**Background**

Owners of small hobby robot arms want a gripper that picks up blocks, bottles and tools without setting up each grasp. We sell online to hobbyists and schools, and need a servo-driven, two-finger parallel-link claw gripper. It is offered with or without its servo, because many buyers already own one. Jaws that arrive loose, bind or close crooked come back as returns.

**Goals**

- Grip objects 5 to 45 mm wide and keep them centred.
- Keep each jaw face within 5° of parallel while gripping.
- Lift 0.3 kg of dry, solid objects by friction, for pick-and-place lifts of a few seconds.
- Close fully in under 0.5 s without load.
- Withstand a 30 N push on one jaw, square to the plane in which the jaws move.
- Let the owner change the servo with a screwdriver, leaving the fingers assembled.
- Arrive by parcel post with no joint loosened.

**Constraints**

- Volume: 20,000 a year. Low price matters greatly.
- Mass with servo: at most 150 g.
- Size with servo, without its lead: at most 125 mm long with the jaws shut, 110 mm wide with them open, and 60 mm deep.
- Servo: standard size, with a case of about 41 x 20 x 43 mm, lug holes on 48 x 10 mm and a 25-tooth output spline. The arm supplies 6 V at up to 3 A and a 1 to 2 ms position pulse.
- Wrist: a flat, round face 21 mm across with two M3 screws 14 mm apart, driven from the arm's side.
- Use: indoors, dry, on a bench, with some dust.

**Design reasoning**

**What the grip asks of the servo**

Two jaws must hold 0.3 kg, or 2.9 N, by friction. With a coefficient of 0.3, 5 N at each jaw gives 2 x 0.3 x 5 = 3.0 N. That is the bare minimum, so I want twice as much during a lift.

Each finger rides on a crank and a parallel guide link. The torque need is greatest with the jaws nearly shut, where the crank stands square to the jaw's motion. I choose 31.5 mm between pivots, which takes 2 x 5 x 31.5 = 315 N mm, or 0.32 N m. A standard metal-gear servo stalls at 1.08 N m. I count on a third of that, 0.36 N m, as lasting torque. Double grip takes 0.63 N m, 58% of stall, whose heating over repeated lifts must be measured.

The length is bounded on both sides. A 40 mm crank needs 0.40 N m for the minimum grip, more than the lasting torque. A 25 mm crank, opened to the same 25° from the line between the gears, gives only 43 mm between the jaws. At 31.5 mm the opening is about 55 mm.

**Where the servo lies**

A central servo could drive one crank through a pinion, but that adds a gear, a mesh and its play. I put one crank straight on the servo's disc horn and let its teeth drive the other crank. Equal gears keep the object centred.

The servo could point back toward the wrist. Its lugs would then reach 37.5 mm behind the shaft, while the wrist face can otherwise stand at 25 mm. Moving the wrist back makes the gripper about 122 mm long, nearly the whole allowance, and adds leverage on the arm. Laid sideways, the servo gives 110 mm length and 98 mm width.

The gears have module 1.5 and 18 teeth on the full circle, so their centres are 27 mm apart. The 68° of travel uses 3.4 pitches. Eight teeth leave at least one more beyond the contact line at each end. At stall, half the torque crosses the mesh: 540 / 13.5 = 40 N, which bends a 3 mm thick tooth to only about 30 MPa. Backlash is 0.3 mm. If the centres come 0.2 mm too close, they use 2 x 0.2 x tan 20° = 0.15 mm of it, so the mesh needs no adjustment.

**Plates in layers**

Moulded glass-filled nylon would suit the volume, but it has roughly a tenth of aluminium's stiffness, and this linkage magnifies small movements. Steel plates of the same thickness would weigh about 115 g against 40 g and break the mass limit. Half as thick, they would sit on the limit and halve the bearing length at every pivot. I use 3 mm 6061-T6 for the flat pieces, blanked, with holes pierced where there is metal enough around them and drilled elsewhere. Laser cutting needs no die, but there are 100,000 links and 80,000 finger plates a year to pay for one.

From below, the layers are cranks and lower links, lower finger plates, base with upper finger plates, then upper links and nuts. Each finger is a pair of identical plates, giving a 6 mm deep jaw from one die. Guide links above and below stop it tipping. A fifth link supports the idler finger's heel from above. The drive side cannot have one, because the servo occupies that place.

Ten-millimetre standoffs hold the servo so that the horn's outer face meets the crank layer. The horn's hub turns in a 16 mm opening in the base.

**Play near closure**

With the cranks upright, crank and guide link are only 8 mm apart. A tenth of a millimetre of play along them turns a finger by 0.1 / 8 rad, or 0.7°. I therefore ream the pivots to 3.03 mm for fully threaded M3 screws, greased. The finger's holes also stand 0.15 mm further apart lengthwise than the base's, so unloaded jaws toe in by about 1° each at first touch and pull flatter under load.

The controller may drive the crank on to 93°, so that the servo presses on the work. There the crank clears the neighbouring link's eye by only 0.2 mm. An eye as wide as the 7 mm crank would touch, so the eyes are 6.5 mm.

**A push across the jaws**

With the jaws shut, thirty newtons act 61 mm beyond the guide pivots, a moment of 1.8 N m. If the guide links alone carry it, 9.7 mm apart, each sees about 190 N. The pivot screw is most exposed at the finger, where the lower link's middle lies 2.1 mm from the plate: 190 x 2.1 / 1.34 mm³ = 300 MPa, against 340 MPa yield for class 4.8. With the jaws open, the finger also tips about the line of its links. The jaw lies 29.7 mm to one side of that line and the crank pivot 21.2 mm to the other, so the crank takes 30 x 29.7 / 21.2 = 42 N and the two links 72 N. Bent as a cantilever, each link sees 36 x 31.5 / 5.4 mm³ = 210 MPa, against 276 MPa yield. Working as a pair, they take 72 x 31.5 / 9.7 = 234 N each, and the finger screw about 370 MPa, so the pivot screws must be class 8.8, with 640 MPa yield.

At the base, a finger's extra plate thickness leaves a gap beneath. A loose spacer there would leave the screw overhanging by 5.1 mm, which would bend it. I press brass spacers into the base, and the overhang falls to 1.6 mm.

Two bent brackets clamp the base's tail and form the round wrist face. They are 1.5 mm 5052-H32, which takes a tight bend better than 6061-T6. The push acts 106 mm from that face and pulls one wrist screw with 30 x 106 / 17.5 = 180 N. At 4.75 mm from the middle of the foot's sheet, that bends the bracket to about 120 MPa, against roughly 190 MPa yield. The other flange, pressed at its rim 8.25 mm from its foot, sees about 210 MPa, so the brackets must be 2 mm thick, for about 115 MPa, with the inner bend cut to 1 mm so that the wrist nuts still lie flat. The base at its gear axes sees about 120 MPa, against 276 MPa. A hand's full force would bend the pivot screws, links and brackets. I accept that for the low cost and mass.

**Building it and changing the servo**

The spacers and the two inner standoffs go on first, since the gears later hide those standoffs' screws. Then come the brackets and servo. Shouldered lug screws locate the servo on the inner standoffs, whose lower screws pass through reamed holes. Each finger is stacked on its screw. Self-retaining nylon washers keep the lower pieces in place until the lock nuts are on. The drive crank goes onto the spline with the servo at its middle pulse. The idler side slides into mesh last; one tooth out is 20° and easy to see. The tip screws close each pair of plates after both pivots have aligned them.

To change the servo, the owner removes the shaft screw through the crank's centre and the four lug screws, then lifts the servo off. The fingers stay together. The two travel limits must be stored again. The lead leaves from the fixed servo case and crosses no moving joint.

**Check against the brief**

- Objects 5 to 45 mm, centred: met; the jaws open to about 55 mm. Backlash lets the idler jaw give by 0.3 x 31.5 / 13.5 = 0.7 mm, which puts the object about 0.35 mm off centre. With the loosest threads, full force is expected only above about 2 mm.
- Parallel within 5°: to be tested. I estimate up to 3.5° on bare jaws with the loosest threads.
- 0.3 kg: the grip suffices at friction 0.3, but the servo's heat at 58% of stall is to be tested. With a margin of two, lasting torque holds only 0.17 kg.
- Closing time: met; 68° at 430°/s is 0.16 s.
- 30 N push: missed as drawn; the pivot screws and brackets must change as above, then be tested. The guide links have little margin, and the servo shaft, which alone carries the drive crank, must be worked out for its 42 N.
- Servo change: met, with a screwdriver; a buyer's own servo goes on likewise.
- Parcel post: to be tested. Lock nuts hold the pivots; the other screws need a locking patch.
- Mass: met. The frame is 68 g and the servo 55 g, 123 g together; horn and servo screws add about 8 g.
- Size: met, at 110 mm long, 98 mm wide and 51 mm deep.
- Servo, supply and wrist: met in size and current; stall current is 2.5 A. The 68° of travel plus up to 14° of spline step must fit the servo's 1 to 2 ms range, still to be measured. A screw in the centre of the arm's wrist face must be sunk.
- Dust: the mesh is open and will need wiping.
- Volume: the processes suit 20,000 a year. Price: not costed; this must be done before release.

Two points stay open. The jaws advance about 18 mm as they close, and the client must say whether the arm can allow for it. There are also no end stops. At full opening the drive finger's heel clears the servo arm by 0.7 mm, so a wrong pulse can stall the servo against it; the controller must hold both limits.

design.py (build123d, millimetres) builds the pieces and their assembly, and ends with product, the parts list, where each made piece names the folder of its shop programs. Its other words: bodies: what moves as one, the first standing still; joins: how the copies of a body hold; joints: a tree, each at 0 in the pose drawn; loops: pins that close a linkage; couples: gears, screws, belts and cables; cables: drawn only; order: each copy with the way it comes from, and how far; show: about six seconds of the product at work; stands: false if it is held, hung or bolted down; mounted: what a wall, door or bench holds; part_of: the larger machine; carries: the load of its use; yearly: how many are made in a year; spec: the ratings, loads, sizes and flows of such a product; drives: what moves each axis; tools: tool points with their payload; tolerances: datums, sizes and fits that matter, by piece.

FILE: design.py
"""G4 gripper: a two-finger parallel-link claw of stamped aluminium, with its standard servo fitted."""
import math

from build123d import *


# Sheet and holes
PLATE = 3.0
PIVOT_HOLE = 3.03  # reamed, greased: 0.03 of play on a full M3 and 0.15 on the thinnest plated thread
SCREW_HOLE = 3.2
LEAD_IN = 0.3  # on each face from which a screw or spacer enters a drilled hole
END_PLAY = 0.1  # left between rubbing plates by the lock nuts

# Linkage. The gear axes lie on y = 0, the jaws point to +y, the servo side is up.
MODULE, TEETH = 1.5, 18
GEAR_X = MODULE * TEETH / 2
GUIDE_X, GUIDE_Y = 5.5, 19.5
CRANK = 31.5  # hole centres of cranks and links
POSE = 54.0  # cranks from the line of the gears; both are timed alike, so the jaws meet on the centre line
OPENING = 55.0  # between the jaws; the drive finger's heel is then just clear of the servo arm
# A grip stretches the guide links and shortens the cranks by their play, which splays the jaws.
# The fingers' holes stand further apart than the base's by that much: the tips meet first, and the faces pull flat.
TOE_IN = 0.15
# The controller may close this far, so that the servo stalls on the work and not at the end of its range.
# Bare jaws press from 88 degrees on full threads and from 92.8 on the thinnest; a crank would meet its link's eye at 93.6.
SQUEEZE = 93.0

# Base plate
ARM_END, ARM_ROOT, ARM_WIDTH, ARM_CORNER = -51.0, -21.5, 16.0, 3.0
NOSE_Y, NOSE_WIDTH = 24.5, 14.0
FLANK_X, FLANK_LENGTH = 19.5, 9.0
TAIL_Y, TAIL_WIDTH = -22.0, 19.0
BASE_CORNER = 1.5
SHAFT_OPENING = 16.0
WINDOW_END, WINDOW_WIDTH, WINDOW_CORNER = -45.0, 8.0, 0.8
SLOT_X, SLOT_LENGTH, SLOT_WIDTH = 6.3, 15.0, 7.0
FRONT_HOLE_Y, FRONT_HOLE = 13.5, 7.5
REAR_HOLE_Y, REAR_HOLE = -11.5, 4.0
TAIL_SCREW_Y, TAIL_SCREW_PITCH = -18.0, 10.0
SEAT_LENGTH, SEAT_WIDTH = 48.0, 10.0  # hole pattern of a standard-size servo
SPACER_SEAT = 4.5  # reamed H7

# Cranks
PRESSURE_ANGLE, BACKLASH = 20.0, 0.3  # blanked teeth, greased; the spacer and the lug screws fix their centres within 0.2
SECTOR_TEETH = 8
DRIVE_FIRST_TOOTH = 42.5  # from the arm; the idler's stands half a pitch further on
ROOT_RADIUS, TIP_RADIUS = GEAR_X - 1.25 * MODULE, GEAR_X + MODULE
ROOT_FILLET, TIP_FILLET = 0.5, 0.3
CRANK_WIDTH = 7.0
HORN_CIRCLE = 14.0  # bolt circle of a standard 25T disc horn
HUB_HOLE = 8.0
SPARE_HOLE = 2.4  # the smallest punch for this sheet

# Guide links
LINK_WIDTH, LINK_EYE, LINK_FILLET = 3.6, 6.5, 1.5

# Finger plates, from the guide link's hole; +x is outward
HEEL = (GEAR_X - GUIDE_X, -GUIDE_Y - TOE_IN)
FINGER_WIDTH = 9.5
NECK_IN, NECK_OUT = -2.0, 3.0
KNUCKLE_Y, NECK_FROM, NECK_TO = 3.5, 7.0, 21.5
JAW_X, JAW_FROM, JAW_TO = -6.5, 25.5, 34.0
TIP_CHAMFER, OUTER_CORNER, INNER_CORNER = 5.0, 3.0, 1.5
TIP_HOLE = (-2.0, 28.5)
SERRATIONS, SERRATION_PITCH, SERRATION_WIDTH, SERRATION_DEPTH = 4, 1.7, 1.2, 0.5

# Wrist brackets. They bolt to the arm's flat wrist bracket: its two M3 screws are driven from the arm's side, into nuts on the flanges.
# A wrench holds each nut from the flange's rim. A horn's centre screw must be sunk, as the bends leave little room for a head.
WRIST_Y = -25.0  # the mounting face; the base's tail ends short of it
BRACKET_SHEET, BRACKET_BEND = 1.5, 1.5
FOOT_LENGTH, FOOT_CORNER = 10.5, 3.0
FLANGE_RADIUS, WRIST_PITCH = 10.5, 14.0  # the two flanges make one round face, with two holes

# Standoffs, spacers and washers
POST_DIAMETER, POST_CHAMFER = 6.0, 0.3
STANDOFF_LENGTH, STANDOFF_MOUTH = 10.0, 3.2  # the countersink leads the screw in
WASHER_DIAMETER, WASHER = 6.0, 0.5  # nylon, under each finger; it grips its screw and keeps the crank or link on it
SPACER_LENGTH = PLATE + WASHER  # the base is one plate thick and the fingers two
SHANK_LENGTH, SHANK_PRESS = 2.8, 0.02  # pressed into the base, the spacer bears its screw right up to the crank or link
SPACER_BORE = PIVOT_HOLE + 0.04  # bored; the nickel and the press fit close it to a pivot hole's size

# Standard-size servo (MG996R), from its shaft and the seating face of its lugs; +z is toward its bottom cover
SERVO_LENGTH, SERVO_WIDTH, SERVO_HEIGHT = 40.7, 19.7, 42.9
SERVO_MIDDLE = GEAR_X - SEAT_LENGTH / 2
SERVO_BOTTOM, SERVO_SHOULDER, SERVO_TOP = 29.3, -5.7, -7.2
SERVO_CORNER, COVER_BEVEL = 1.0, 2.0
LUG_SPAN, LUG_WIDTH, LUG_THICKNESS, LUG_CORNER, LUG_HOLE, LUG_SLOT = 54.0, 18.5, 2.5, 2.0, 4.2, 2.6
SEAMS, SEAM = (LUG_THICKNESS, 23.0), 0.2
RIB_WIDTH, RIB_HEIGHT = 1.5, 2.0
DECK_LENGTH, DECK_WIDTH = 24.0, 18.5  # the raised top of the gear case, round about the shaft
MOTOR_BOSS = (-20.0, 13.0, 1.0)  # place, diameter, height over the shoulder
LABEL_X, LABEL_FIELD, LABEL_DEPTH = -17.5, (11.0, 16.0), 0.2
GATE_MARK, GATE_DEPTH = 2.0, 0.3
BOSSES = ((-9.0, 5.0, 0.6), (0.0, 13.0, 2.5), (0.0, 10.5, 3.0))  # place, diameter, height over the deck
CASE_SCREW_INSET, CASE_SCREW_SEAT, CASE_SCREW_RECESS, CASE_SCREW_LENGTH = 2.2, 1.6, 5.6, 25
LEAD_Z, WIRE = 24.5, 1.3
GROMMET = ((7.0, 5.5, 1.0), (5.0, 3.5, 4.0))  # width, height, length of its collar and its nose
SPLINE_TEETH, SPLINE_TIP, SPLINE_ROOT, SPLINE_PLAY = 25, 5.9, 5.4, 0.04  # standard 25T servo spline
SPLINE_END = SERVO_BOTTOM - SERVO_HEIGHT
JOURNAL, JOURNAL_END, SHAFT_THREAD = 6.0, -3.0, 6.0
HORN_DIAMETER, HORN_DISC, HORN_HUB, HORN_HEIGHT = 20.0, 3.0, 9.0, 6.0
PLUG = (14.0, 7.9, 2.6)  # three-pin servo plug
PLUG_PITCH = 2.54

# Fasteners
M3, M3_PITCH, M2, M2_PITCH = 3.0, 0.5, 2.0, 0.4
PAN_HEADS = {M3: (5.6, 2.4), M2: (4.0, 1.6)}  # ISO 7045
COLLAR, COLLAR_THICKNESS = 6.5, 0.6
# The lug screws' shoulders locate the servo in its 4.2 holes and end short of the standoffs, so the collars clamp the lugs.
SHOULDER, SHOULDER_LENGTH = 4.0, 2.0  # the stock shoulder of an M3 screw, as in DIN 923
NUT_FLATS, NUT_HEIGHT, LOCK_NUT_HEIGHT = 5.5, 2.4, 4.0  # ISO 4032, ISO 10511
INSERT_RING, INSERT_DEPTH = 4.0, 0.4  # the nylon insert lies sunk in the lock nut's crimped collar
PIVOT_SCREW, CLAMP_SCREW, STANDOFF_SCREW, LUG_SCREW, HORN_SCREW, SHAFT_SCREW = 18, 10, 8, 4.5, 6, 8

# Levels
BASE_Z = FLANGE_RADIUS - PLATE / 2
TOP_Z = BASE_Z + PLATE
FINGER_Z = BASE_Z - PLATE
GEAR_Z = FINGER_Z - WASHER - END_PLAY - PLATE
LINK_Z = TOP_Z + END_PLAY
SERVO_Z = TOP_Z + STANDOFF_LENGTH
HORN_Z = GEAR_Z + PLATE
HORN_WEB = SERVO_Z + SPLINE_END - HORN_Z

# The two standoffs beside the shaft have reamed holes and locate the servo; the outer two follow its lugs
OUTER_SEATS, INNER_SEATS = ([(x, y * SEAT_WIDTH / 2) for y in (-1, 1)] for x in (-SEAT_LENGTH, 0))
SEAT_HOLES = OUTER_SEATS + INNER_SEATS
TAIL_HOLES = [(x * TAIL_SCREW_PITCH / 2, TAIL_SCREW_Y) for x in (-1, 1)]
BASE_PIVOTS = [(-GUIDE_X, GUIDE_Y), (GUIDE_X, GUIDE_Y), (GEAR_X, 0)]
HORN_HOLES = [(x * HORN_CIRCLE / 2, 0) for x in (-1, 1)]
FOOT_HOLES = [(x, y - WRIST_Y) for x, y in TAIL_HOLES]
WRIST_HOLE_Z = (WRIST_PITCH - PLATE) / 2
CASE_SCREWS = [(SERVO_MIDDLE + x * (SERVO_LENGTH / 2 - CASE_SCREW_INSET), y * (SERVO_WIDTH / 2 - CASE_SCREW_INSET)) for x in (-1, 1) for y in (-1, 1)]
CASE_SCREW_Z = SERVO_BOTTOM - CASE_SCREW_SEAT
UNDERSIDE = Plane.XY.rotated((180, 0, 0))
UP = (Align.CENTER, Align.CENTER, Align.MIN)
DOWN = (Align.CENTER, Align.CENTER, Align.MAX)


def polar(radius, angle, about=(0, 0)):
    return (about[0] + radius * math.cos(math.radians(angle)), about[1] + radius * math.sin(math.radians(angle)))


def corners(sketch, points):
    return [v for v in sketch.vertices() if any(math.dist((v.X, v.Y), p) < 0.01 for p in points)]


def from_below(*points):
    return [Pos(*p) * UNDERSIDE.location for p in points]


def from_both_faces(thickness, *points):
    return from_below(*points) + [Pos(*p, thickness) for p in points]


def make_base_plate():
    with BuildPart() as plate:
        with BuildSketch() as outline:
            Polygon((ARM_END, -ARM_WIDTH / 2), (ARM_ROOT, -ARM_WIDTH / 2),
                    (-TAIL_WIDTH / 2, TAIL_Y), (TAIL_WIDTH / 2, TAIL_Y),
                    (FLANK_X, -FLANK_LENGTH / 2), (FLANK_X, FLANK_LENGTH / 2),
                    (NOSE_WIDTH / 2, NOSE_Y), (-NOSE_WIDTH / 2, NOSE_Y),
                    (ARM_ROOT, ARM_WIDTH / 2), (ARM_END, ARM_WIDTH / 2), align=None)
            fillet(outline.vertices().filter_by(lambda v: v.X > ARM_END + 1), BASE_CORNER)
            fillet(outline.vertices().group_by(Axis.X)[0], ARM_CORNER)
        extrude(amount=PLATE)
        # The servo's shaft opening runs into the window of the arm.
        with BuildSketch() as opening:
            with Locations((-GEAR_X, 0)):
                Circle(SHAFT_OPENING / 2)
                Rectangle(-GEAR_X - WINDOW_END, WINDOW_WIDTH, align=(Align.MAX, Align.CENTER))
            fillet(opening.vertices().filter_by(lambda v: v.X < -GEAR_X), WINDOW_CORNER)
            with Locations((SLOT_X, 0)):
                SlotOverall(SLOT_LENGTH, SLOT_WIDTH, rotation=90)
        extrude(amount=PLATE, mode=Mode.SUBTRACT)
        with Locations((0, FRONT_HOLE_Y)):
            Hole(FRONT_HOLE / 2)
        with Locations((0, REAR_HOLE_Y)):
            Hole(REAR_HOLE / 2)
        with Locations(*TAIL_HOLES):
            Hole(SCREW_HOLE / 2)
        for diameter, points in ((SCREW_HOLE, OUTER_SEATS), (PIVOT_HOLE, INNER_SEATS), (SPACER_SEAT, BASE_PIVOTS)):
            with Locations(*from_below(*points)):
                CounterSinkHole(diameter / 2, diameter / 2 + LEAD_IN, counter_sink_angle=90)
    return plate.part


def tooth_profile():
    """One involute tooth along +x, with radial flanks below the base circle."""
    base = GEAR_X * math.cos(math.radians(PRESSURE_ANGLE))

    def involute(radius):
        angle = math.acos(base / radius)
        return math.degrees(math.tan(angle) - angle)

    half = 90 / TEETH - math.degrees(BACKLASH / 4 / GEAR_X) + involute(GEAR_X)
    flank = [polar(r, involute(r) - half) for r in (base + (TIP_RADIUS - base) * (k / 5) ** 2 for k in range(6))]
    with BuildSketch() as tooth:
        with BuildLine():
            Line((0, 0), flank[0])
            Spline(*flank)
            mirror(about=Plane.XZ)
            ThreePointArc(flank[-1], (TIP_RADIUS, 0), (flank[-1][0], -flank[-1][1]))
        make_face()
        fillet(tooth.vertices().group_by(Axis.X)[-1], TIP_FILLET)
    return tooth.sketch


def crank_outline(first_tooth, hand):
    """A toothed sector with its arm along +x; the teeth run anticlockwise (hand 1) or clockwise (-1) from the arm."""
    tooth, pitch = tooth_profile(), 360 / TEETH
    with BuildSketch() as crank:
        Circle(ROOT_RADIUS)
        with Locations((CRANK / 2, 0)):
            SlotCenterToCenter(CRANK, CRANK_WIDTH)
        with Locations(*[Rot(Z=hand * (first_tooth + k * pitch)) for k in range(SECTOR_TEETH)]):
            add(tooth)
        fillet(crank.vertices().filter_by(lambda v: abs(math.hypot(v.X, v.Y) - ROOT_RADIUS) < 0.01), ROOT_FILLET)
    return crank.sketch


def make_drive_crank():
    with BuildPart() as crank:
        extrude(crank_outline(DRIVE_FIRST_TOOTH, -1), amount=PLATE, dir=(0, 0, 1))
        Hole(HUB_HOLE / 2)
        with Locations(*from_below(*HORN_HOLES)):
            CounterSinkHole(SCREW_HOLE / 2, SCREW_HOLE / 2 + LEAD_IN, counter_sink_angle=90)
        with Locations(*from_below((CRANK, 0))):
            CounterSinkHole(PIVOT_HOLE / 2, PIVOT_HOLE / 2 + LEAD_IN, counter_sink_angle=90)
    return crank.part


def make_idler_crank():
    with BuildPart() as crank:
        extrude(crank_outline(DRIVE_FIRST_TOOTH + 180 / TEETH, 1), amount=PLATE, dir=(0, 0, 1))
        with Locations(*HORN_HOLES):
            Hole(SPARE_HOLE / 2)
        with Locations(*from_below((0, 0), (CRANK, 0))):
            CounterSinkHole(PIVOT_HOLE / 2, PIVOT_HOLE / 2 + LEAD_IN, counter_sink_angle=90)
    return crank.part


def make_guide_link():
    with BuildPart() as link:
        with BuildSketch() as outline:
            Rectangle(CRANK, LINK_WIDTH, align=(Align.MIN, Align.CENTER))
            with Locations((0, 0), (CRANK, 0)):
                Circle(LINK_EYE / 2)
            fillet(outline.vertices().filter_by(lambda v: abs(abs(v.Y) - LINK_WIDTH / 2) < 0.01), LINK_FILLET)
        extrude(amount=PLATE)
        with Locations(*from_below((0, 0), (CRANK, 0))):
            CounterSinkHole(PIVOT_HOLE / 2, PIVOT_HOLE / 2 + LEAD_IN, counter_sink_angle=90)
    return link.part


def make_finger_plate():
    half = FINGER_WIDTH / 2
    lean = math.degrees(math.atan2(HEEL[0], -HEEL[1]))
    heel_out, heel_in = polar(half, lean, HEEL), polar(-half, lean, HEEL)

    def shank_at(side, x):
        return (x, side[1] + (side[0] - x) / math.tan(math.radians(lean)))

    bends = [shank_at(heel_out, NECK_OUT), (NECK_OUT, JAW_TO - TIP_CHAMFER), (NECK_OUT - TIP_CHAMFER, JAW_TO)]
    jaw = [(JAW_X, JAW_TO), (JAW_X, JAW_FROM)]
    neck = [(NECK_IN, NECK_TO), (NECK_IN, NECK_FROM), (-half, KNUCKLE_Y), shank_at(heel_in, -half)]
    with BuildPart() as finger:
        with BuildSketch() as outline:
            with BuildLine():
                Polyline(heel_out, *bends, *jaw, *neck, heel_in)
                ThreePointArc(heel_in, polar(half, lean - 90, HEEL), heel_out)
            make_face()
            fillet(corners(outline, bends), OUTER_CORNER)
            fillet(corners(outline, neck), INNER_CORNER)
            with Locations((JAW_X, (JAW_FROM + JAW_TO) / 2)):
                with GridLocations(0, SERRATION_PITCH, 1, SERRATIONS):
                    Polygon((0, -SERRATION_WIDTH / 2), (SERRATION_DEPTH, 0), (0, SERRATION_WIDTH / 2), align=None, mode=Mode.SUBTRACT)
        extrude(amount=PLATE)
        # The left finger's plates lie the other way up.
        with Locations(*from_both_faces(PLATE, (0, 0), HEEL)):
            CounterSinkHole(PIVOT_HOLE / 2, PIVOT_HOLE / 2 + LEAD_IN, counter_sink_angle=90)
        with Locations(TIP_HOLE):
            Hole(SCREW_HOLE / 2)
    return finger.part


def make_wrist_bracket():
    """The foot lies on z = 0; the wrist face is y = 0."""
    outer = BRACKET_BEND + BRACKET_SHEET
    with BuildPart() as bracket:
        with BuildSketch(Plane.YZ) as section:
            Polygon((0, 0), (FOOT_LENGTH, 0), (FOOT_LENGTH, BRACKET_SHEET), (BRACKET_SHEET, BRACKET_SHEET),
                    (BRACKET_SHEET, FLANGE_RADIUS), (0, FLANGE_RADIUS), align=None)
            fillet(corners(section, [(0, 0)]), outer)
            fillet(corners(section, [(BRACKET_SHEET, BRACKET_SHEET)]), BRACKET_BEND)
        extrude(amount=TAIL_WIDTH / 2, both=True)
        fillet(bracket.edges().filter_by(Axis.Z).group_by(Axis.Y)[-1], FOOT_CORNER)
        with BuildSketch(Plane.XZ):
            with Locations((0, -PLATE / 2)):
                Circle(FLANGE_RADIUS)
        extrude(amount=-FOOT_LENGTH, mode=Mode.INTERSECT)
        with Locations(*from_both_faces(BRACKET_SHEET, *FOOT_HOLES), Pos(Z=WRIST_HOLE_Z) * Plane.XZ.location):
            CounterSinkHole(SCREW_HOLE / 2, SCREW_HOLE / 2 + LEAD_IN, BRACKET_SHEET, counter_sink_angle=90)
    return bracket.part


def make_standoff():
    """Tapped M3 right through."""
    with BuildPart() as standoff:
        Cylinder(POST_DIAMETER / 2, STANDOFF_LENGTH, align=UP)
        chamfer(standoff.edges().filter_by(GeomType.CIRCLE), POST_CHAMFER)
        with Locations(*from_both_faces(STANDOFF_LENGTH, (0, 0))):
            CounterSinkHole(M3 / 2, STANDOFF_MOUTH / 2, counter_sink_angle=90)
    return standoff.part


def make_spacer():
    with BuildPart() as spacer:
        Cylinder(POST_DIAMETER / 2, SPACER_LENGTH, align=UP)
        with Locations((0, 0, SPACER_LENGTH)):
            Cylinder((SPACER_SEAT + SHANK_PRESS) / 2, SHANK_LENGTH, align=UP)
        rims = spacer.edges().filter_by(GeomType.CIRCLE).group_by(Axis.Z)
        chamfer(rims[0] + rims[-1], POST_CHAMFER)
        with Locations(*from_below((0, 0))):
            CounterSinkHole(SPACER_BORE / 2, SPACER_BORE / 2 + LEAD_IN, counter_sink_angle=90)
    return spacer.part


def make_washer():
    """Self-retaining; drawn as its bore sits on the thread."""
    with BuildPart() as washer:
        Cylinder(WASHER_DIAMETER / 2, WASHER, align=UP)
        Hole(M3 / 2)
    return washer.part


def spline_profile(play=0.0):
    with BuildSketch() as spline:
        Polygon(*[polar(((SPLINE_TIP, SPLINE_ROOT)[k % 2] + play) / 2, k * 180 / SPLINE_TEETH) for k in range(2 * SPLINE_TEETH)], align=None)
    return spline.sketch


def make_servo_case():
    shaft_end = SERVO_MIDDLE + SERVO_LENGTH / 2
    with BuildPart() as case:
        with Locations((SERVO_MIDDLE, 0, SERVO_SHOULDER)):
            Box(SERVO_LENGTH, SERVO_WIDTH, SERVO_BOTTOM - SERVO_SHOULDER, align=UP)
        fillet(case.edges().filter_by(Axis.Z), SERVO_CORNER)
        with BuildSketch(Plane.YZ):
            with Locations((0, SERVO_BOTTOM)):
                with GridLocations(SERVO_WIDTH, 0, 2, 1):
                    RegularPolygon(COVER_BEVEL, 4)
        extrude(amount=SERVO_LENGTH, both=True, mode=Mode.SUBTRACT)
        # Seams between gear case, middle and bottom cover
        with BuildSketch(*[Plane.XY.offset(z) for z in SEAMS]):
            with Locations((SERVO_MIDDLE, 0)):
                Rectangle(SERVO_LENGTH + 1, SERVO_WIDTH + 1)
                RectangleRounded(SERVO_LENGTH - 2 * SEAM, SERVO_WIDTH - 2 * SEAM, SERVO_CORNER, mode=Mode.SUBTRACT)
        extrude(amount=SEAM, mode=Mode.SUBTRACT)
        # Slotted lugs and their ribs
        with BuildSketch():
            with Locations((SERVO_MIDDLE, 0)):
                RectangleRounded(LUG_SPAN, LUG_WIDTH, LUG_CORNER)
                with GridLocations(SEAT_LENGTH, SEAT_WIDTH, 2, 2):
                    Circle(LUG_HOLE / 2, mode=Mode.SUBTRACT)
                with GridLocations(LUG_SPAN, SEAT_WIDTH, 2, 2):
                    Rectangle(LUG_SPAN - SEAT_LENGTH, LUG_SLOT, mode=Mode.SUBTRACT)
        extrude(amount=LUG_THICKNESS)
        with BuildSketch(Plane.XZ):
            with Locations((SERVO_MIDDLE, 0)):
                Polygon((-LUG_SPAN / 2, 0), (-SERVO_LENGTH / 2, -RIB_HEIGHT), (SERVO_LENGTH / 2, -RIB_HEIGHT), (LUG_SPAN / 2, 0), align=None)
        extrude(amount=RIB_WIDTH / 2, both=True)
        # Top of the gear case: deck, sunk label field and bosses
        with BuildSketch(Plane.XY.offset(SERVO_TOP)):
            Circle(DECK_WIDTH / 2)
            Rectangle(DECK_LENGTH, DECK_WIDTH, align=(Align.MAX, Align.CENTER))
        extrude(amount=SERVO_SHOULDER - SERVO_TOP)
        with Locations((MOTOR_BOSS[0], 0, SERVO_SHOULDER)):
            Cylinder(MOTOR_BOSS[1] / 2, MOTOR_BOSS[2], align=DOWN)
        with Locations((LABEL_X, 0, SERVO_TOP)):
            Box(*LABEL_FIELD, LABEL_DEPTH, align=UP, mode=Mode.SUBTRACT)
        for x, diameter, height in BOSSES:
            with Locations((x, 0, SERVO_TOP)):
                Cylinder(diameter / 2, height, align=DOWN)
        with Locations((0, 0, JOURNAL_END)):
            Cylinder((JOURNAL + SPLINE_PLAY) / 2, -SPLINE_END, align=DOWN, mode=Mode.SUBTRACT)
        with Locations((shaft_end - SEAM, 0, LEAD_Z)):
            for width, height, length in GROMMET:
                Box(length + SEAM, width, height, align=(Align.MIN, Align.CENTER, Align.CENTER))
        with Locations(*[(x, y, SERVO_BOTTOM) for x, y in CASE_SCREWS]):
            CounterBoreHole(M2 / 2, CASE_SCREW_RECESS / 2, CASE_SCREW_SEAT, CASE_SCREW_LENGTH + 2 * CASE_SCREW_SEAT)
        with Locations((SERVO_MIDDLE, 0, SERVO_BOTTOM)):
            Hole(GATE_MARK / 2, GATE_DEPTH)
    return case.part


def make_servo_output():
    collar_z = SERVO_TOP - BOSSES[-1][2]
    with BuildPart() as shaft:
        with Locations((0, 0, JOURNAL_END)):
            Cylinder(JOURNAL / 2, JOURNAL_END - collar_z, align=DOWN)
        extrude(Plane.XY.offset(collar_z) * spline_profile(), amount=SPLINE_END - collar_z)
        with Locations((0, 0, SPLINE_END)):
            Cylinder(M3 / 2, SHAFT_THREAD, align=UP, mode=Mode.SUBTRACT)
    return shaft.part


def make_servo_horn():
    """25T aluminium disc horn with four M3 holes, between crank and base; z = 0 is the face that carries the crank."""
    with BuildPart() as horn:
        Cylinder(HORN_DIAMETER / 2, HORN_DISC, align=UP)
        Cylinder(HORN_HUB / 2, HORN_HEIGHT, align=UP)
        chamfer(horn.edges().filter_by(GeomType.CIRCLE).filter_by(lambda e: e.radius > HORN_HUB / 2 or e.center().Z > HORN_DISC + 1), POST_CHAMFER)
        extrude(Plane.XY.offset(HORN_WEB) * spline_profile(SPLINE_PLAY), amount=HORN_HEIGHT, mode=Mode.SUBTRACT)
        with Locations((0, 0, HORN_HEIGHT)):
            Cone(SPLINE_ROOT / 2 - LEAD_IN, SPLINE_TIP / 2 + LEAD_IN, (SPLINE_TIP - SPLINE_ROOT) / 2 + 2 * LEAD_IN, align=DOWN, mode=Mode.SUBTRACT)
        Hole(SCREW_HOLE / 2)
        with PolarLocations(HORN_CIRCLE / 2, 4):
            Hole(M3 / 2)
    return horn.part


def make_servo_plug():
    """The wires enter at x = 0; two bevelled edges key it."""
    length, width, height = PLUG
    with BuildPart() as plug:
        Box(length, width, height, align=(Align.MIN, Align.CENTER, Align.MIN))
        chamfer(plug.edges().filter_by(Axis.X).group_by(Axis.Z)[-1], height / 4)
        with BuildSketch(Plane.YZ.offset(length)):
            with Locations((0, height / 2)):
                with GridLocations(PLUG_PITCH, 0, 3, 1):
                    Rectangle(1, 1)
        extrude(amount=-length / 2, mode=Mode.SUBTRACT)
    return plug.part


def make_screw(length, d=M3, shouldered=False):
    """Cross-recessed pan head screw; a shouldered one has a collar, and its thread begins under the shoulder."""
    head, height = PAN_HEADS[d]
    with BuildPart() as screw:
        Cylinder(head / 2, height, align=UP)
        fillet(screw.edges().sort_by(Axis.Z)[-1], height / 2)
        if shouldered:
            Cylinder(COLLAR / 2, COLLAR_THICKNESS, align=UP)
            Cylinder(SHOULDER / 2, SHOULDER_LENGTH, align=DOWN)
            length += SHOULDER_LENGTH
        Cylinder(d / 2, length, align=DOWN)
        chamfer(screw.edges().sort_by(Axis.Z)[0], 0.12 * d)
        with BuildSketch(Plane.XZ, Plane.YZ):
            Polygon((-d / 2, height), (-d / 8, height / 3), (d / 8, height / 3), (d / 2, height), align=None)
        extrude(amount=d / 8, both=True, mode=Mode.SUBTRACT)
    return screw.part


def make_nut(locking=False):
    flat, point = NUT_FLATS / 2, NUT_FLATS / math.sqrt(3)
    bevel = (point - flat) * math.tan(math.radians(30))
    with BuildPart() as nut:
        with BuildSketch(Plane.XZ):
            Polygon((0, 0), (flat, 0), (point, bevel), (point, NUT_HEIGHT - bevel), (flat, NUT_HEIGHT), (0, NUT_HEIGHT), align=None)
        revolve(axis=Axis.Z)
        with BuildSketch():
            RegularPolygon(point, 6)
        extrude(amount=NUT_HEIGHT, mode=Mode.INTERSECT)
        if locking:
            Cylinder(0.95 * flat, LOCK_NUT_HEIGHT, align=UP)
            fillet(nut.edges().sort_by(Axis.Z)[-1], M3_PITCH)
            with Locations((0, 0, LOCK_NUT_HEIGHT)):
                Hole(INSERT_RING / 2, INSERT_DEPTH)
        Hole(M3 / 2)
    return nut.part


SHAFT, IDLER = (-GEAR_X, 0), (GEAR_X, 0)
LEFT_GUIDE, RIGHT_GUIDE = BASE_PIVOTS[:2]


def bearing(start, end):
    return math.degrees(math.atan2(end[1] - start[1], end[0] - start[0]))


def finger_turn(crank):
    """How far the unloaded right finger toes in, with its crank at this angle."""
    heel = polar(CRANK, crank, IDLER)
    span, shank = math.dist(heel, RIGHT_GUIDE), math.hypot(*HEEL)
    corner = math.degrees(math.acos((span**2 + shank**2 - CRANK**2) / (2 * span * shank)))
    return bearing(heel, RIGHT_GUIDE) % 360 - corner - bearing(HEEL, (0, 0))


def on_finger(point, crank):
    """Where a point of the right finger's plate lies, with its crank at this angle."""
    return polar(math.dist(HEEL, point), bearing(HEEL, point) + finger_turn(crank), polar(CRANK, crank, IDLER))


def link_angle(crank):
    return bearing(RIGHT_GUIDE, on_finger((0, 0), crank))


OPEN = math.degrees(math.acos((OPENING / 2 - JAW_X - GUIDE_X) / CRANK))
SHUT = max(a / 20 for a in range(20 * round(POSE), 20 * round(SQUEEZE)) if on_finger((JAW_X, JAW_TO), a / 20)[0] > 0)  # the tips touch

LEFT, RIGHT = 180 - POSE, POSE
LINK_POSE, FINGER_POSE = link_angle(POSE), finger_turn(POSE)
RIGHT_HEEL, RIGHT_KNUCKLE, RIGHT_TIP = (on_finger(p, POSE) for p in (HEEL, (0, 0), TIP_HOLE))
LEFT_HEEL, LEFT_KNUCKLE, LEFT_TIP = ((-x, y) for x, y in (RIGHT_HEEL, RIGHT_KNUCKLE, RIGHT_TIP))
FINGER_PIVOTS = [LEFT_KNUCKLE, RIGHT_KNUCKLE, RIGHT_HEEL, LEFT_HEEL]
PIVOTS = BASE_PIVOTS + FINGER_PIVOTS
LOCK_NUT_LEVELS = [LINK_Z + PLATE] * 6 + [TOP_Z]
GROMMET_X = SHAFT[0] + SERVO_MIDDLE + SERVO_LENGTH / 2 + GROMMET[-1][2]
LEAD_SWEEP, LEAD_LANDS, LEAD_BEND, LEAD_TURNS_X = (15.0, -13.0), (27.0, -60.0), 8.0, -65.0
PLUG_AT = (24.0, LEAD_LANDS[1] - 3 * LEAD_BEND)


def at(point, z, turn=0.0):
    return Location((*point, z), (0, 0, turn))


def flipped(point, z, turn=0.0):
    return at(point, z, turn) * Rot(0, 180, 0)


if __name__ == "__main__":
    finger_plate, guide_link, wrist_bracket = make_finger_plate(), make_guide_link(), make_wrist_bracket()
    standoff, spacer, washer, nut, lock_nut = make_standoff(), make_spacer(), make_washer(), make_nut(), make_nut(locking=True)
    pivot_screw, clamp_screw, standoff_screw = make_screw(PIVOT_SCREW), make_screw(CLAMP_SCREW), make_screw(STANDOFF_SCREW)
    lug_screw, horn_screw, case_screw = make_screw(LUG_SCREW, shouldered=True), make_screw(HORN_SCREW), make_screw(CASE_SCREW_LENGTH, M2)
    assembly = Compound(children=[
        at((0, 0), BASE_Z) * make_base_plate(),  # Base plate-1
        at((0, WRIST_Y), TOP_Z) * wrist_bracket,  # Wrist bracket-1
        flipped((0, WRIST_Y), BASE_Z) * wrist_bracket,  # Wrist bracket-2
        *[at(p, TOP_Z) * standoff for p in SEAT_HOLES],  # Standoff
        *[flipped(p, BASE_Z) * standoff_screw for p in SEAT_HOLES],  # Standoff screw
        *[at(p, BASE_Z - SPACER_LENGTH) * spacer for p in BASE_PIVOTS],  # Spacer
        at(SHAFT, GEAR_Z, LEFT) * make_drive_crank(),  # Drive crank-1
        at(IDLER, GEAR_Z, RIGHT) * make_idler_crank(),  # Idler crank-1
        at(LEFT_GUIDE, GEAR_Z, 180 - LINK_POSE) * guide_link,  # Guide link-1
        at(LEFT_GUIDE, LINK_Z, 180 - LINK_POSE) * guide_link,  # Guide link-2
        at(RIGHT_GUIDE, GEAR_Z, LINK_POSE) * guide_link,  # Guide link-3
        at(RIGHT_GUIDE, LINK_Z, LINK_POSE) * guide_link,  # Guide link-4
        at(IDLER, LINK_Z, RIGHT) * guide_link,  # Guide link-5
        *[flipped(LEFT_KNUCKLE, z + PLATE, -FINGER_POSE) * finger_plate for z in (FINGER_Z, BASE_Z)],  # Finger plate
        *[at(RIGHT_KNUCKLE, z, FINGER_POSE) * finger_plate for z in (FINGER_Z, BASE_Z)],  # Finger plate
        *[at(p, FINGER_Z - WASHER) * washer for p in FINGER_PIVOTS],  # Thrust washer
        *[flipped(p, GEAR_Z) * pivot_screw for p in PIVOTS],  # Pivot screw
        *[at(p, z) * lock_nut for p, z in zip(PIVOTS, LOCK_NUT_LEVELS)],  # Lock nut
        *[flipped(p, BASE_Z - BRACKET_SHEET) * clamp_screw for p in TAIL_HOLES],  # Clamp screw
        *[flipped(p, FINGER_Z) * clamp_screw for p in (LEFT_TIP, RIGHT_TIP)],  # Clamp screw
        *[at(p, TOP_Z + BRACKET_SHEET) * nut for p in TAIL_HOLES],  # Nut
        *[at(p, TOP_Z) * nut for p in (LEFT_TIP, RIGHT_TIP)],  # Nut
        at(SHAFT, SERVO_Z) * make_servo_case(),  # Servo case-1
        at(SHAFT, SERVO_Z, LEFT) * make_servo_output(),  # Servo output-1
        *[at(SHAFT, SERVO_Z + CASE_SCREW_Z) * Pos(*p) * case_screw for p in CASE_SCREWS],  # Servo case screw
        *[at(p, SERVO_Z + LUG_THICKNESS) * lug_screw for p in SEAT_HOLES],  # Lug screw
        at(SHAFT, HORN_Z, LEFT) * make_servo_horn(),  # Servo horn-1
        *[flipped(polar(x, LEFT, SHAFT), GEAR_Z) * horn_screw for x, _ in HORN_HOLES],  # Horn screw
        flipped(SHAFT, HORN_Z) * make_screw(SHAFT_SCREW),  # Shaft screw-1
        at(PLUG_AT, 0) * make_servo_plug(),  # Servo plug-1
    ])


def copies(piece, *numbers):
    return [f"{piece}-{n}" for n in numbers]


def hinge(name, on, moves, point, z, **more):
    return {"name": name, "type": "hinge", "on": on, "moves": moves, "at": [*point, z + PLATE / 2], "axis": [0, 0, 1], **more}


def swing(angle, hand):
    """A joint's range about the pose as drawn, from its angle as a function of the crank's; hand is 1 on the right and -1 on the left."""
    return sorted(round(hand * (angle(crank) - angle(POSE)), 2) for crank in (OPEN, SQUEEZE))


def pin(link, finger, point, z):
    return {"between": [link, finger], "at": [*point, z + PLATE / 2], "axis": [0, 0, 1]}


def thread(male, start, end, d=M3, pitch=M3_PITCH):
    return {"male": male, "d": d, "pitch": pitch, "from": list(start), "to": list(end)}


def above(*names):
    return {"put": list(names), "from": [0, 0, 1], "travel": 50}


def below(*names):
    return {"put": list(names), "from": [0, 0, -1], "travel": 50}


def aside(name, first, *steps):
    return {"group": name, "steps": [{"put": [first]}, *steps]}


def core(k, colour):
    """One core of the servo's flat lead, k places from the middle one."""
    high, low, (x, y) = SERVO_Z + LEAD_Z, PLUG[2] / 2, LEAD_LANDS
    way = [((GROMMET_X, 0), high, 0, 0),  # place, height, heading, slope
           (LEAD_SWEEP, high, -70, 0),
           (((LEAD_SWEEP[0] + x) / 2, (LEAD_SWEEP[1] + y) / 2), high / 2, -75, -2),
           ((x, y), low, -90, 0),
           ((x - LEAD_BEND, y - LEAD_BEND), low, 180, 0),
           ((LEAD_TURNS_X, y - LEAD_BEND), low, 180, 0),
           ((LEAD_TURNS_X - LEAD_BEND, y - 2 * LEAD_BEND), low, -90, 0),
           ((LEAD_TURNS_X, PLUG_AT[1]), low, 0, 0),
           ((PLUG_AT[0] - LEAD_BEND, PLUG_AT[1]), low, 0, 0)]
    through = [["frame", [*polar(k * WIRE, heading + 90, place), z], [*polar(1, heading), slope]] for place, z, heading, slope in way]
    through.append(["frame", [*polar(k * PLUG_PITCH, 90, PLUG_AT), low], [1, 0, 0]])
    return {"d": WIRE, "finish": f"{colour} plastic", "through": through}


ALLOY, BENDING_ALLOY, BRASS = "aluminium 6061-T6", "aluminium 5052-H32", "brass C360"
SERVO = "standard metal-gear servo MG996R, 4.8 to 6 V, 1.08 N m, 2.5 A stall, with 3-wire lead"
STALL_TORQUE, SERVO_SPEED = 1.08, 430  # N m, and degrees a second without load, at 6 V
RATED_TORQUE = round(STALL_TORQUE / 3, 2)  # the servo's maker gives no lasting torque; a third of stall is an estimate
# At a friction of 0.3 the rated torque only just holds the payload. Twice that grip takes 0.62 N m, 57% of stall,
# which this servo gives for the seconds of a pick and place; 0.17 kg can be held with that margin for any time.
PAYLOAD, HOLDING_FORCE = 0.3, 5.0  # kg, an estimate, and N at each jaw
STALL_FORCE = round(1000 * STALL_TORQUE / 2 / CRANK / math.sin(math.radians(OPEN)))  # N at each jaw when wide open; 17 when shut
KNOCK = 30  # N at a jaw, across the plates
TRAVEL, MIRRORED = (swing(lambda crank: crank, hand) for hand in (-1, 1))
LEFT_HEEL_SWING, RIGHT_HEEL_SWING = (swing(lambda crank: finger_turn(crank) - crank, hand) for hand in (-1, 1))
LEFT_LINK_SWING, RIGHT_LINK_SWING = (swing(link_angle, hand) for hand in (-1, 1))
JAW_MIDDLE = [*on_finger((JAW_X, (JAW_FROM + JAW_TO) / 2), POSE), BASE_Z]

product = {
    "name": "G4 servo parallel-link claw gripper",
    "yearly": 20000,
    "pieces": {
        "Base plate": {"folder": "base_plate", "material": ALLOY, "finish": "aluminium"},
        "Drive crank": {"folder": "drive_crank", "material": ALLOY, "finish": "aluminium"},
        "Idler crank": {"folder": "idler_crank", "material": ALLOY, "finish": "aluminium"},
        "Guide link": {"folder": "guide_link", "material": ALLOY, "finish": "aluminium"},
        "Finger plate": {"folder": "finger_plate", "material": ALLOY, "finish": "aluminium"},
        "Wrist bracket": {"folder": "wrist_bracket", "material": BENDING_ALLOY, "finish": "aluminium"},
        "Standoff": {"folder": "standoff", "material": ALLOY, "finish": "aluminium", "threads": [thread(False, (0, 0, 0), (0, 0, STANDOFF_LENGTH))]},
        "Spacer": {"folder": "spacer", "material": BRASS, "finish": "nickel"},
        # Class 4.8 yields at 340 MPa; at stall the idler's screw, 1.6 out of its spacer, bends with 170
        "Pivot screw": {"bought": f"ISO7045 M3x{PIVOT_SCREW}", "material": "steel", "finish": "nickel"},
        "Clamp screw": {"bought": f"ISO7045 M3x{CLAMP_SCREW}", "material": "steel", "finish": "nickel"},
        "Standoff screw": {"bought": f"ISO7045 M3x{STANDOFF_SCREW}", "material": "steel", "finish": "nickel"},
        "Horn screw": {"bought": f"ISO7045 M3x{HORN_SCREW}", "material": "steel", "finish": "blackened steel"},
        "Shaft screw": {"bought": f"ISO7045 M3x{SHAFT_SCREW}", "material": "steel", "finish": "blackened steel"},
        # Tightened to 0.15 N m over the patch's drag, which the plastic lugs bear for good
        "Lug screw": {"bought": f"shoulder screw, pan head with collar, cross recess, shoulder {SHOULDER:g} x {SHOULDER_LENGTH:g}, M3x{LUG_SCREW}",
                      "material": "steel", "finish": "nickel", "threads": [thread(True, (0, 0, -SHOULDER_LENGTH), (0, 0, -SHOULDER_LENGTH - LUG_SCREW))]},
        "Thrust washer": {"bought": f"self-retaining nylon washer for M3, {WASHER_DIAMETER:g} x {WASHER}", "material": "PA6", "finish": "white plastic"},
        "Lock nut": {"bought": "ISO10511 M3", "material": "steel", "finish": "zinc steel"},
        "Nut": {"bought": "ISO4032 M3", "material": "steel", "finish": "nickel"},
        # The case's grams include the motor, gears, potentiometer, board and lead
        "Servo case": {"bought": SERVO, "material": "PA6-GF30", "finish": "black plastic", "grams": 50,
                       "threads": [thread(False, (*p, CASE_SCREW_Z), (*p, CASE_SCREW_Z - CASE_SCREW_LENGTH - CASE_SCREW_SEAT), M2, M2_PITCH) for p in CASE_SCREWS]},
        "Servo output": {"bought": SERVO, "material": "brass", "finish": "brass", "grams": 1.8,
                         "threads": [thread(False, (0, 0, SPLINE_END), (0, 0, SPLINE_END + SHAFT_THREAD))]},
        "Servo case screw": {"bought": SERVO, "material": "steel", "finish": "nickel",
                             "threads": [thread(True, (0, 0, 0), (0, 0, -CASE_SCREW_LENGTH), M2, M2_PITCH)]},
        "Servo plug": {"bought": "servo plug, 3 pins at 2.54 mm, 3 A, crimped on the servo's lead", "material": "PA6", "finish": "black plastic", "grams": 0.6},
        "Servo horn": {"bought": "25T aluminium disc horn, 20 x 3 mm, 4 x M3 on 14 mm", "material": ALLOY, "finish": "aluminium", "grams": 2.6,
                       "threads": [thread(False, (*polar(HORN_CIRCLE / 2, a), 0), (*polar(HORN_CIRCLE / 2, a), HORN_DISC)) for a in range(0, 360, 90)]},
    },
    "tolerances": {"Spacer": {"features": [{"at": [SPACER_BORE / 2, 0, SPACER_LENGTH / 2], "size": "JS8"}]}},
    "bodies": {
        "frame": ["Base plate-1"],
        "drive crank": ["Drive crank-1", "Servo output-1", "Servo horn-1", "Shaft screw-1", *copies("Horn screw", 1, 2)],
        "idler crank": ["Idler crank-1"],
        "idler link": ["Guide link-5"],
        "left lower link": ["Guide link-1"],
        "left upper link": ["Guide link-2"],
        "right lower link": ["Guide link-3"],
        "right upper link": ["Guide link-4"],
        "left finger": [*copies("Finger plate", 1, 2), "Clamp screw-3", "Nut-3", *copies("Pivot screw", 4, 7), *copies("Lock nut", 4, 7), *copies("Thrust washer", 1, 4)],
        "right finger": [*copies("Finger plate", 3, 4), "Clamp screw-4", "Nut-4", *copies("Pivot screw", 5, 6), *copies("Lock nut", 5, 6), *copies("Thrust washer", 2, 3)],
    },
    "joins": [*[[spacer, "Base plate-1", "press"] for spacer in copies("Spacer", 1, 2, 3)],
              *[[f"Thrust washer-{n}", f"Pivot screw-{n + 3}", "press"] for n in (1, 2, 3, 4)]],
    # The controller ends both ways: the opening short of the servo arm, the closing past the jaws' first touch.
    "joints": [
        hinge("grip", "frame", "drive crank", SHAFT, GEAR_Z, range=TRAVEL),
        hinge("idler", "frame", "idler crank", IDLER, GEAR_Z, range=MIRRORED),
        hinge("idler link", "frame", "idler link", IDLER, LINK_Z, range=MIRRORED),
        hinge("left heel", "drive crank", "left finger", LEFT_HEEL, GEAR_Z, range=LEFT_HEEL_SWING),
        hinge("right heel", "idler crank", "right finger", RIGHT_HEEL, GEAR_Z, range=RIGHT_HEEL_SWING),
        hinge("left lower guide", "frame", "left lower link", LEFT_GUIDE, GEAR_Z, range=LEFT_LINK_SWING),
        hinge("left upper guide", "frame", "left upper link", LEFT_GUIDE, LINK_Z, range=LEFT_LINK_SWING),
        hinge("right lower guide", "frame", "right lower link", RIGHT_GUIDE, GEAR_Z, range=RIGHT_LINK_SWING),
        hinge("right upper guide", "frame", "right upper link", RIGHT_GUIDE, LINK_Z, range=RIGHT_LINK_SWING),
    ],
    "loops": [
        pin("left lower link", "left finger", LEFT_KNUCKLE, GEAR_Z),
        pin("left upper link", "left finger", LEFT_KNUCKLE, LINK_Z),
        pin("right lower link", "right finger", RIGHT_KNUCKLE, GEAR_Z),
        pin("right upper link", "right finger", RIGHT_KNUCKLE, LINK_Z),
        pin("idler link", "right finger", RIGHT_HEEL, LINK_Z),
    ],
    "couples": [{"follows": "idler", "drive": "grip", "ratio": -1, "between": ["Idler crank-1", "Drive crank-1"]}],
    "drives": [{"joint": "grip", "by": ["Servo case-1", "Servo output-1"], "rated": RATED_TORQUE, "peak": STALL_TORQUE, "speed": SERVO_SPEED, "brake": False}],
    "tools": [{"on": "Finger plate-4", "at": JAW_MIDDLE, "payload_kg": PAYLOAD}],
    # One rail: 4.8 to 6 V from the arm's servo supply, 2.5 A at stall, on the red core; brown is ground.
    # Orange carries the arm controller's 1 to 2 ms pulse to the servo's own board, which drives its motor and reads its potentiometer.
    # There is no fuse, brake, sensor, fan or stop button on the gripper: the arm's supply limits this rail, and its stop cuts it.
    "cables": [core(-1, "brown"), core(0, "red"), core(1, "orange")],
    # One arm holds a screw on its driver while the other stacks that pivot; a retaining washer or the lock nut closes it before the next.
    "order": [
        {"put": ["Base plate-1"]},
        below(*copies("Spacer", 1, 2, 3)),
        above(*copies("Standoff", 3, 4)),
        below(*copies("Standoff screw", 3, 4)),
        above("Wrist bracket-1"),
        below("Wrist bracket-2"),
        below(*copies("Clamp screw", 1, 2)),
        above(*copies("Nut", 1, 2)),
        {"group": "servo", "steps": [{"put": ["Servo case-1", "Servo output-1", *copies("Servo case screw", 1, 2, 3, 4), "Servo plug-1"]},
                                     above(*copies("Lug screw", 1, 2)), below(*copies("Standoff", 1, 2))]},
        above("@servo"),
        {"put": copies("Lug screw", 3, 4), "path": [[0, 0, SHOULDER_LENGTH + LUG_SCREW + 2], [40, 0, 0]]},  # in under the grommet
        below(*copies("Standoff screw", 1, 2)),  # the lug screws stay loose until these are home
        aside("left finger", "Pivot screw-4", above("Guide link-1"), above("Thrust washer-1"), above("Finger plate-1"), above("Finger plate-2"),
              above("Guide link-2"), above("Lock nut-4")),
        {"put": ["@left finger"], "from": [0, 1, 0], "travel": 50},  # its links straddle base and spacer
        below("Pivot screw-1"),
        above("Lock nut-1"),
        aside("drive crank", "Drive crank-1", above("Servo horn-1"), below(*copies("Horn screw", 1, 2)), below("Pivot screw-7"), above("Thrust washer-4")),
        below("@drive crank"),  # through the finger's heel, then onto the spline, which the servo holds at its middle pulse
        below("Shaft screw-1"),
        above("Lock nut-7"),
        below("Clamp screw-3"),  # last, when both pivots have clocked the plates
        above("Nut-3"),
        aside("idler crank", "Pivot screw-6", above("Idler crank-1"), above("Thrust washer-3")),
        aside("right finger", "Pivot screw-5", above("Guide link-3"), above("Thrust washer-2"), above("Finger plate-3"), above("Finger plate-4"),
              above("Guide link-4"), above("Lock nut-5"), below("@idler crank"), above("Guide link-5"), above("Lock nut-6"),
              below("Clamp screw-4"), above("Nut-4")),
        {"put": ["@right finger"], "from": [1, 0, 0], "travel": 50},  # into mesh, with the idler's arm mirroring the drive crank's
        below("Pivot screw-3"),
        above("Lock nut-3"),
        below("Pivot screw-2"),
        above("Lock nut-2"),
    ],
    "show": [
        {"move": {"grip": TRAVEL[1]}, "seconds": 1.2},
        {"move": {"grip": POSE - SHUT}, "seconds": 1.8},
        {"move": {"grip": TRAVEL[1]}, "seconds": 1.8},
        {"move": {"grip": 0}, "seconds": 1.2},
    ],
    "stands": False,
    "mounted": copies("Wrist bracket", 1, 2),
    "part_of": "robot arm",
    "carries": [{"on": copies("Finger plate", 2, 4), "newtons": round(PAYLOAD * 9.81)}],
    "spec": {
        "grams": 123,  # 68 for the frame and 55 for the servo
        "volts": 6,
        "work": [{"drive": "grip", "by": "motor", "out": "idler", "travel": round(SQUEEZE - OPEN), "newtons": 2 * HOLDING_FORCE * CRANK, "rated": 1000 * RATED_TORQUE}],
        "loads": [{"joint": "grip", "newton_metres": STALL_TORQUE},
                  {"on": "Finger plate-4", "newtons": STALL_FORCE, "way": [1, 0, 0], "at": JAW_MIDDLE},
                  {"on": "Finger plate-4", "newtons": KNOCK, "way": [0, 0, -1], "at": JAW_MIDDLE}],
    },
}
